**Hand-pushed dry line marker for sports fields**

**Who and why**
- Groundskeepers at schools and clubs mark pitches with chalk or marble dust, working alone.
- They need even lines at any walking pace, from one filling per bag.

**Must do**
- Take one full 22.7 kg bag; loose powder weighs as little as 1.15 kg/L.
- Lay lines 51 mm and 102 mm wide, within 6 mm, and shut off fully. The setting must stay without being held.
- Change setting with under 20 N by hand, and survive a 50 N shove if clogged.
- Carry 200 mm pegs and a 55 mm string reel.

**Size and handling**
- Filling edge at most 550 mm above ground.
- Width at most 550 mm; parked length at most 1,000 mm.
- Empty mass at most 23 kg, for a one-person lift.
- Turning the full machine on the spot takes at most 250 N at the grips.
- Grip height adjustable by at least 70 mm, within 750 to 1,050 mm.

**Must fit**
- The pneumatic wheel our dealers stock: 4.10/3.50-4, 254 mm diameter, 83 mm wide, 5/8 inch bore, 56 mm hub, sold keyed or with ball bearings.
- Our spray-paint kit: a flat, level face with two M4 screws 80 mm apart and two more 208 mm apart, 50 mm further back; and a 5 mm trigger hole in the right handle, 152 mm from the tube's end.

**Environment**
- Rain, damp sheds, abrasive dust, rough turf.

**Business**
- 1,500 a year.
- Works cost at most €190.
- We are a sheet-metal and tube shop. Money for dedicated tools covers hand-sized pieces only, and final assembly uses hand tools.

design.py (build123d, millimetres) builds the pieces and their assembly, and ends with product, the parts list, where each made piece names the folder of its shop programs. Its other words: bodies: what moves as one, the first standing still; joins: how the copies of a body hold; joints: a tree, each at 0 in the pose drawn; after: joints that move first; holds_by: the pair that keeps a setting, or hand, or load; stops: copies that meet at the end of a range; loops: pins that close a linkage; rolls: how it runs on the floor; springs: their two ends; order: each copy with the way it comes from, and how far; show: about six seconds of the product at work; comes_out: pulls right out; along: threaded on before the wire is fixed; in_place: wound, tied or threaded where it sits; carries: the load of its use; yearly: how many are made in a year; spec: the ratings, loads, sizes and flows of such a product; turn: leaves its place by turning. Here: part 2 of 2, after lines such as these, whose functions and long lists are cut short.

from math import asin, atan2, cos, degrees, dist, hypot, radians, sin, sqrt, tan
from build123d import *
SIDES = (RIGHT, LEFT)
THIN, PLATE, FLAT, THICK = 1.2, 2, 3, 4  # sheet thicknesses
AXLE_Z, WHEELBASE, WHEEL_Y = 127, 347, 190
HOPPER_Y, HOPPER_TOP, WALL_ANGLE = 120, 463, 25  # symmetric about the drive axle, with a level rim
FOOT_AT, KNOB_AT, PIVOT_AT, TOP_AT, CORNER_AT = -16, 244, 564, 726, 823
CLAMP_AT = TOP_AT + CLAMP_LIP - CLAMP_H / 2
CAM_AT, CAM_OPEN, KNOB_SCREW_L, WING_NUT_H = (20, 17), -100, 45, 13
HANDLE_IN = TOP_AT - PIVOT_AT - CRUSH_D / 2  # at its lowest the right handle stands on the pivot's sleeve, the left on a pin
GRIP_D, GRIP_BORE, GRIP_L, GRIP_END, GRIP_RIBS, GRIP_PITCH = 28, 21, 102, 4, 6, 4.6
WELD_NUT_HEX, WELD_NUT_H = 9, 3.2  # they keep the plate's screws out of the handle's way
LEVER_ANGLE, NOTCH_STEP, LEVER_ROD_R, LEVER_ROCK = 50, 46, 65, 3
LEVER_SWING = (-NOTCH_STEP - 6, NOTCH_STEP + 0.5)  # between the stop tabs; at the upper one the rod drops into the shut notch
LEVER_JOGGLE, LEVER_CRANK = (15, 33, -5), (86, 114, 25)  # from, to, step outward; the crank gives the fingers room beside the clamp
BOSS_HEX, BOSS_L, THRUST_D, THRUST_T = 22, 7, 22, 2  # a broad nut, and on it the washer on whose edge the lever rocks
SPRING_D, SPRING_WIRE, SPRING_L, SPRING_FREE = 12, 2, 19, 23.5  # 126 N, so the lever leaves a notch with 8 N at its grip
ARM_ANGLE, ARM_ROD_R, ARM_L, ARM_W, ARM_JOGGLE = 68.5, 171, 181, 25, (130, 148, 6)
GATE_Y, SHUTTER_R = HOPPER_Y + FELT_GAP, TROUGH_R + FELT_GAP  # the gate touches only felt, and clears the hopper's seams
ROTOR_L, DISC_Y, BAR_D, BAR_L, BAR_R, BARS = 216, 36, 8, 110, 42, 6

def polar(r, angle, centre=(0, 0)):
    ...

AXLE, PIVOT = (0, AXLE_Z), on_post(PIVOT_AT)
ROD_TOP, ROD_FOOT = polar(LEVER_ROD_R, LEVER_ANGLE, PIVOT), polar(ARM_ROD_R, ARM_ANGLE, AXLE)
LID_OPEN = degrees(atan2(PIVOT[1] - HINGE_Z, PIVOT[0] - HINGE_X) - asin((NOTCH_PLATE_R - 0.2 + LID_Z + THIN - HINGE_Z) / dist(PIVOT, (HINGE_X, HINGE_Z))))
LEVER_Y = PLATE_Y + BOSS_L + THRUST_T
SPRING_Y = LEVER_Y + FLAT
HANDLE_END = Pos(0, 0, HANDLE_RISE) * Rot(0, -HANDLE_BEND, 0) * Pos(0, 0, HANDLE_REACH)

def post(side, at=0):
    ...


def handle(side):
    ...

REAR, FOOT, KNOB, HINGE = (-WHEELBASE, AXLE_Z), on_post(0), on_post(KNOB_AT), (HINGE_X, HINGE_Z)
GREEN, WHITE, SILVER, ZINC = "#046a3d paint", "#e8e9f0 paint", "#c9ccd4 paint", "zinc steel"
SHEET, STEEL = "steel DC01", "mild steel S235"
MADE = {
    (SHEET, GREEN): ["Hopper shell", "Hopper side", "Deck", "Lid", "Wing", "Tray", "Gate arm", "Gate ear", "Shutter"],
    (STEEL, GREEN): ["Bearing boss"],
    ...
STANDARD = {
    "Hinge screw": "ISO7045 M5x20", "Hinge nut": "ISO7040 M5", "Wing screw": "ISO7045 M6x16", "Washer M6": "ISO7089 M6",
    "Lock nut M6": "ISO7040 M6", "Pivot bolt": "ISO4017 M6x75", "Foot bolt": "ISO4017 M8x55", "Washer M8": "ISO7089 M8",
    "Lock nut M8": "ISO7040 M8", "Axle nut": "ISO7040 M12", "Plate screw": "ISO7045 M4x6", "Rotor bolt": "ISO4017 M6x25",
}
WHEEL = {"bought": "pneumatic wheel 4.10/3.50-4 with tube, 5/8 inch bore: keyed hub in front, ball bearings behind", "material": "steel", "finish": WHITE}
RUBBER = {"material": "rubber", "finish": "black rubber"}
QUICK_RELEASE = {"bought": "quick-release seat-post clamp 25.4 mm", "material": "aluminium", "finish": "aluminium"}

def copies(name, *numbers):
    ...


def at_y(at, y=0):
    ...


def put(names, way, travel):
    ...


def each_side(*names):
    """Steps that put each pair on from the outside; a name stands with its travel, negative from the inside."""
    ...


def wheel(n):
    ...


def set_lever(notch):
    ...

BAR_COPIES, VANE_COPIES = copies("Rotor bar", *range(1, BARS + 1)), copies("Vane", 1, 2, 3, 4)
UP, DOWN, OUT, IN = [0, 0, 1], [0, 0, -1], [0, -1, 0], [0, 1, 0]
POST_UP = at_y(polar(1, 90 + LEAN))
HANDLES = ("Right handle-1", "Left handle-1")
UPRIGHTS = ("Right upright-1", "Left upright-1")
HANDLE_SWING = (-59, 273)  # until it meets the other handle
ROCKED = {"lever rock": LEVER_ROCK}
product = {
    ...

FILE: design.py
    "pieces": {
        **{name: {"folder": name.lower().replace(" ", "_"), "material": material, "finish": finish} for (material, finish), names in MADE.items() for name in names},
        **{name: {"bought": part} for name, part in STANDARD.items()},
        **{name: WHEEL for name in ("Rim", "Drive hub", "Rear hub")},
        "Tyre": WHEEL | RUBBER | {"grams": 700},
        "Valve": WHEEL | RUBBER,
        "Wheel bearing": WHEEL | {"finish": ZINC},
        "Clamp": QUICK_RELEASE,
        "Clamp lever": QUICK_RELEASE,
        "Bush": {"bought": "flanged oil-filled bush 5/8 x 3/4 x 5/8 inch", "material": "sintered bronze", "finish": "bronze"},
        "Gate bush": {"bought": "flanged nylon bush 5/8 x 3/4 x 1/4 inch, bore 16.1 mm", "material": "PA6", "finish": "black plastic"},
        "Felt washer": {"bought": "self-adhesive felt washer 15.5x32x5", "material": "felt", "finish": "grey felt"},
        **{name: RUBBER | {"bought": "push-on rubber edging 4.2x8.5 for 1.2 mm sheet, cut from the roll"} for name in ("Hopper edging", "Front edging")},
        "Key": {"bought": "round-ended parallel key 3/16 x 3/16 x 1 1/4 inch", "material": "steel", "finish": ZINC},
        "Axle washer": {"bought": "hardened washer 13x24x3, EN 14399-6 M12", "material": "steel", "finish": ZINC},
        "Thrust washer": {"bought": "large washer ISO 7094 M6, 6.6x22x2", "material": "steel", "finish": ZINC},
        "Weld nut": {"bought": "hexagon weld nut M4, unplated", "material": STEEL, "finish": SILVER,
                     "threads": [{"male": False, "d": 4, "pitch": 0.7, "from": [0, 0, 0], "to": [0, 0, WELD_NUT_H]}]},
        "Spring pin": {"bought": "spring pin ISO 8752 5x28", "material": "stainless steel", "finish": "stainless steel"},
        "Split pin": {"bought": "split pin ISO 1234 2x14", "material": "stainless steel", "finish": "stainless steel"},
        "Rod ring": {"bought": "push-on retaining clip 8 mm", "material": "stainless steel", "finish": "stainless steel"},
        "Tube plug": {"bought": "ribbed end plug for 25.4 mm tube", "material": "LDPE", "finish": "black plastic"},
        "Hinge spacer": {"bought": "nylon spacer 5.2x12x8", "material": "PA6", "finish": "black plastic"},
        "Disc spring": {"bought": "disc springs 12x5.2x0.6, three in series, free height 2.85", "material": "spring steel", "finish": ZINC},
        "Wing nut": {"bought": "wing nut M8 with nylon insert", "material": "steel", "finish": ZINC,
                     "threads": [{"male": False, "d": 8, "pitch": 1.25, "from": [0, 0, 0], "to": [0, 0, WING_NUT_H]}]},
        "Knob screw": {"bought": "fluted knob screw M8x45", "material": "steel", "finish": "black plastic", "grams": 28,
                       "threads": [{"male": True, "d": 8, "pitch": 1.25, "from": [0, 0, 0], "to": [0, 0, -KNOB_SCREW_L]}]},
    },
    "bodies": {
        "frame": ["Deck-1"],
        "drive": ["Drive axle-1", "Rotor sleeve-1", *copies("Rotor disc", 1, 2), *BAR_COPIES, *VANE_COPIES, "Rotor bolt-1", *copies("Key", 1, 2),
                  *wheel(1), *wheel(2), *copies("Axle washer", 1, 2), *copies("Axle nut", 1, 2)],
        "right wheel": wheel(3),
        "left wheel": wheel(4),
        "gate": ["Gate arm-1", "Gate ear-1", "Shutter-1", *copies("Gate bush", 1, 2)],
        "lever seat": ["Thrust washer-1"],
        "lever": ["Lever-1", "Lever sleeve-1"],
        "rod": ["Rod-1", *copies("Rod ring", 1, 2), *copies("Split pin", 1, 2)],
        "lid": ["Lid-1"],
        **{f"handle {n}": [HANDLES[n - 1], f"Grip-{n}"] for n in (1, 2)},
        **{f"cam {n}": [f"Clamp lever-{n}"] for n in (1, 2)},
    },
    "joins": [
        # MIG and TIG: the hopper's seams are continuous, the tray is tacked
        *[[side, "Hopper shell-1", "weld"] for side in copies("Hopper side", 1, 2)],
        *[["Deck-1", piece, "weld"] for piece in ("Hopper shell-1", *copies("Hopper side", 1, 2), *copies("Bearing boss", 1, 2))],
        ["Tray-1", "Wing-1", "weld"], *[[nut, UPRIGHTS[0], "weld"] for nut in copies("Weld nut", 1, 2)],
        ["Shutter-1", "Gate arm-1", "weld"], ["Shutter-1", "Gate ear-1", "weld"],
        *[[piece, "Rotor sleeve-1", "weld"] for piece in (*copies("Rotor disc", 1, 2), *VANE_COPIES)],
        *[[piece, disc, "weld"] for piece in BAR_COPIES for disc in copies("Rotor disc", 1, 2)],
        *[[f"{piece}-{n}", to, "weld"] for piece, to in zip(("Cross spigot", "Cross tube"), UPRIGHTS) for n in (1, 2)],
        *[[f"Bush-{n}", f"Bearing boss-{n}", "press"] for n in (1, 2)],
        ["Gate bush-1", "Gate arm-1", "press"], ["Gate bush-2", "Gate ear-1", "press"],
        ["Wiper-1", "Hopper shell-1", "glue"], *[[f"Felt washer-{n}", f"Hopper side-{n}", "glue"] for n in (1, 2)],
        ["Spring pin-1", UPRIGHTS[1], "press"],
        *[[piece, "Hopper shell-1", "glue"] for piece in ("Hopper edging-1", "Front edging-1")],
        *[[f"Grip-{n}", HANDLES[n - 1], "press"] for n in (1, 2)],
        *[[f"Clamp-{n}", UPRIGHTS[n - 1], "clamp"] for n in (1, 2)],
        *[[f"Tube plug-{n}", UPRIGHTS[n - 1], "press"] for n in (1, 2)],
        ["Lever sleeve-1", "Lever-1", "press"],
        *[[ring, "Rod-1", "clamp"] for ring in copies("Rod ring", 1, 2)],
        *[[f"Valve-{n}", f"Rim-{n}", "press"] for n in (1, 2, 3, 4)],
    ],
    "joints": [
        {"name": "drive", "type": "hinge", "on": "frame", "moves": "drive", "at": at_y(AXLE), "axis": IN},
        *[{"name": name, "type": "hinge", "on": "frame", "moves": name, "at": at_y(REAR, s * WHEEL_Y), "axis": IN} for name, s in zip(("right wheel", "left wheel"), SIDES)],
        # the lever leaves a notch by rocking on the thrust washer's edge, and then turns with the washer on its bolt
        {"name": "lever", "type": "hinge", "on": "frame", "moves": "lever seat", "at": at_y(PIVOT, -LEVER_Y), "axis": OUT,
         "range": list(LEVER_SWING), "after": ROCKED, "holds_by": ["Rod-1", "Notched plate-1"]},
        {"name": "lever rock", "type": "hinge", "on": "lever seat", "moves": "lever", "at": at_y(polar(-THRUST_D / 2, LEVER_ANGLE, PIVOT), -LEVER_Y),
         "axis": at_y(polar(1, LEVER_ANGLE - 90)), "range": [0, LEVER_ROCK]},
        {"name": "rod", "type": "ball", "on": "lever", "moves": "rod", "at": at_y(ROD_TOP, -LEVER_Y - LEVER_JOGGLE[2] - FLAT / 2), "axis": OUT},
        {"name": "gate", "type": "hinge", "on": "frame", "moves": "gate", "at": at_y(AXLE), "axis": OUT},
        # the lid rests by its weight on a stop at either end; the disc springs hold it above 40 degrees, and brake its fall below
        {"name": "lid", "type": "hinge", "on": "frame", "moves": "lid", "at": at_y(HINGE), "axis": OUT, "range": [0, LID_OPEN], "holds_by": ["Hinge spacer-1", "Lid-1"]},
        *[{"name": f"cam {n}", "type": "hinge", "on": "frame", "moves": f"cam {n}", "at": list((post(s, CLAMP_AT) * Pos(*CAM_AT)).position), "axis": POST_UP,
           "range": [CAM_OPEN, 0], "holds_by": [f"Clamp lever-{n}", f"Clamp-{n}"]} for n, s in enumerate(SIDES, 1)],
        *[{"name": f"handle {n}", "type": "turn-slide", "on": "frame", "moves": f"handle {n}", "at": list(post(s, TOP_AT).position), "axis": POST_UP,
           "range": {"slide": [0, HANDLE_IN], "turn": sorted(-s * a for a in HANDLE_SWING)}, "comes_out": True, "after": {f"cam {n}": CAM_OPEN}, "holds_by": [UPRIGHTS[n - 1], HANDLES[n - 1]]} for n, s in enumerate(SIDES, 1)],
    ],
    "loops": [{"between": ["gate", "rod"], "type": "ball", "at": at_y(ROD_FOOT, -GATE_Y - ARM_JOGGLE[2] - FLAT / 2)}],
    "stops": [
        *[{"joint": "lever", "at": at, "between": ["Lever-1", "Notched plate-1"]} for at in LEVER_SWING],
        {"joint": "lever rock", "at": 0, "between": ["Lever-1", "Thrust washer-1"]},
        {"joint": "lid", "at": 0, "between": ["Lid-1", "Hopper edging-1"]},
        {"joint": "lid", "at": LID_OPEN, "between": ["Lid-1", "Notched plate-1"]},
        *[{"joint": f"handle {n}.slide", "at": 0, "between": [HANDLES[n - 1], stop]} for n, stop in ((1, "Crush sleeve-3"), (2, "Spring pin-1"))],
    ],
    "springs": [{"copy": "Spring-1", "from": ["lever", at_y(PIVOT, -SPRING_Y)], "to": ["frame", at_y(PIVOT, -SPRING_Y - SPRING_L)]}],
    "rolls": {"along": [1, 0, 0], "wheels": [["drive", "Tyre-1", "Tyre-2"], ["right wheel", "Tyre-3"], ["left wheel", "Tyre-4"]]},
    "order": [
        {"put": ["Hopper shell-1"]},
        *each_side(("Hopper side", 20)),
        {"group": "deck", "steps": [{"put": ["Deck-1"]}, *each_side(("Bearing boss", 20))]},
        put(["@deck"], [-1, 0, 0], 120),
        *each_side(("Bush", 30)),
        put(["Wiper-1"], DOWN, 20), put(copies("Felt washer", 1, 2), DOWN, 70),
        {"group": "gate", "steps": [{"put": ["Shutter-1"]}, put(["Gate arm-1"], OUT, 20), put(["Gate ear-1"], IN, 20), *each_side(("Gate bush", 10))]},
        put(["@gate"], DOWN, 240),
        {"group": "rotor", "steps": [
            {"put": ["Rotor sleeve-1"]}, *each_side(("Rotor disc", 80)),
            *[put([name], at_y(polar(1, 360 / BARS * k)), 20) for k, name in enumerate(BAR_COPIES)],
            put(VANE_COPIES[::2], UP, 20), put(VANE_COPIES[1::2], DOWN, 20)]},
        put(["@rotor"], UP, 400),
        put(["Drive axle-1"], OUT, 380),
        put(["Rotor bolt-1"], UP, 60),
        {"group": "right post", "steps": [{"put": [UPRIGHTS[0]]}, put(copies("Cross spigot", 1, 2), IN, 20), put(copies("Weld nut", 1, 2), OUT, 10)]},
        {"group": "handle frame", "steps": [{"put": [UPRIGHTS[1]]}, put(copies("Cross tube", 1, 2), OUT, 20), put(["Spring pin-1"], IN, 30), put(["@right post"], OUT, 60),
                                            put(copies("Crush sleeve", 1, 2, 3), OUT, 30), put(copies("Crush sleeve", 4, 5), IN, 30)]},
        put(["@handle frame"], POST_UP, 60),
        put(copies("Tube plug", 1, 2), [-v for v in POST_UP], 15),
        put(copies("Foot spacer", 1, 2), DOWN, 40),
        *each_side(("Foot bolt", 60), ("Washer M8", -20), ("Lock nut M8", -20)),
        {"group": "tray wing", "steps": [{"put": ["Wing-1"]}, put(["Tray-1"], OUT, 20)]},
        put(["@tray wing"], OUT, 30), put(["Wing-2"], IN, 30),
        *[put(copies(name, *numbers), [0, way * s, 0], 20) for name, way in (("Wing screw", 1), ("Washer M6", -1), ("Lock nut M6", -1)) for numbers, s in zip(((1, 2), (3, 4)), SIDES)],
        *each_side(("Knob screw", 50)),
        put(["Washer M8-3"], IN, 20), put(["Washer M8-4"], OUT, 20),
        *each_side(("Wing nut", -25)),
        put(["Hopper edging-1"], UP, 20), put(["Front edging-1"], at_y(polar(1, 90 - WALL_ANGLE)), 20),
        put(["Lid-1"], UP, 30),
        put(copies("Hinge spacer", 1, 2), DOWN, 30),
        *each_side(("Hinge screw", 25)),
        *[{"put": [f"{name}-{n}"], "path": [[0, -s * 15, 0], [0, 0, -15], [-40, 0, -10]]} for name in ("Disc spring", "Hinge nut") for n, s in enumerate(SIDES, 1)],
        put(["Washer M6-5"], IN, 10), put(["Pivot bolt-1"], IN, 80), put(["Washer M6-6"], OUT, 50), put(["Washer M6-7"], OUT, 50),
        put(["Notched plate-1"], OUT, 50), put(copies("Plate screw", 1, 2), OUT, 15), put(["Pivot boss-1"], OUT, 45), put(["Thrust washer-1"], OUT, 40),
        {"group": "control", "steps": [
            {"put": ["Rod-1"]}, put(copies("Rod ring", 1, 2), IN, 15), put(["Lever-1"], IN, 20), {"put": ["Split pin-1"], "in_place": "opened"},
            put(["Lever sleeve-1"], at_y(polar(1, LEVER_ANGLE)), 50)]},

        put(["@control"], OUT, 45), {"put": ["Split pin-2"], "in_place": "opened"},
        put(["Spring-1"], OUT, 35), put(["Washer M6-8"], OUT, 15), put(["Lock nut M6-5"], OUT, 15),
        put(["Axle sleeve-1"], DOWN, 40), put(["Rear axle-1"], OUT, 380),
        *each_side(("Wheel spacer", 95)),
        put(copies("Key", 1, 2), UP, 10),
        *[put(wheel(n), [0, s, 0], 95) for n, s in enumerate(SIDES, 1)],
        *[put([*wheel(n + 2), f"Wheel bearing-{n}"], [0, s, 0], 95) for n, s in enumerate(SIDES, 1)],
        *[put([f"{name}-{n}"], [0, s, 0], 30) for name in ("Axle washer", "Axle nut") for n, s in enumerate(SIDES * 2, 1)],
        *[put([f"Clamp-{n}", f"Clamp lever-{n}"], POST_UP, 20) for n in (1, 2)],
        put(list(HANDLES), POST_UP, HANDLE_IN + 10),
        *[put([f"Grip-{n}"], (handle(s) * HANDLE_END).z_axis.direction, GRIP_L + 5) for n, s in enumerate(SIDES, 1)],
    ],
    "show": [
        *set_lever(NOTCH_STEP),
        {"move": {"lid": LID_OPEN}, "seconds": 0.8}, {"move": {"lid": 0}, "seconds": 0.7},
        *set_lever(-NOTCH_STEP),
        {"move": {"roll": 600}, "seconds": 2.2, "steady": True},
        *set_lever(NOTCH_STEP),
    ],
    "carries": [{"on": ["Hopper shell-1"], "newtons": 223}],  # 22.7 kg of powder, which spreads over walls and trough
    "spec": {
        "size": [1180, None, 950],
        "work": [{"drive": "lever", "by": "hand", "out": "gate", "travel": 32, "newtons": 3000}],
        "loads": [{"on": f"Grip-{n}", "newtons": 110, "way": DOWN} for n in (1, 2)],  # tipping the full cart onto its rear wheels
    },
}
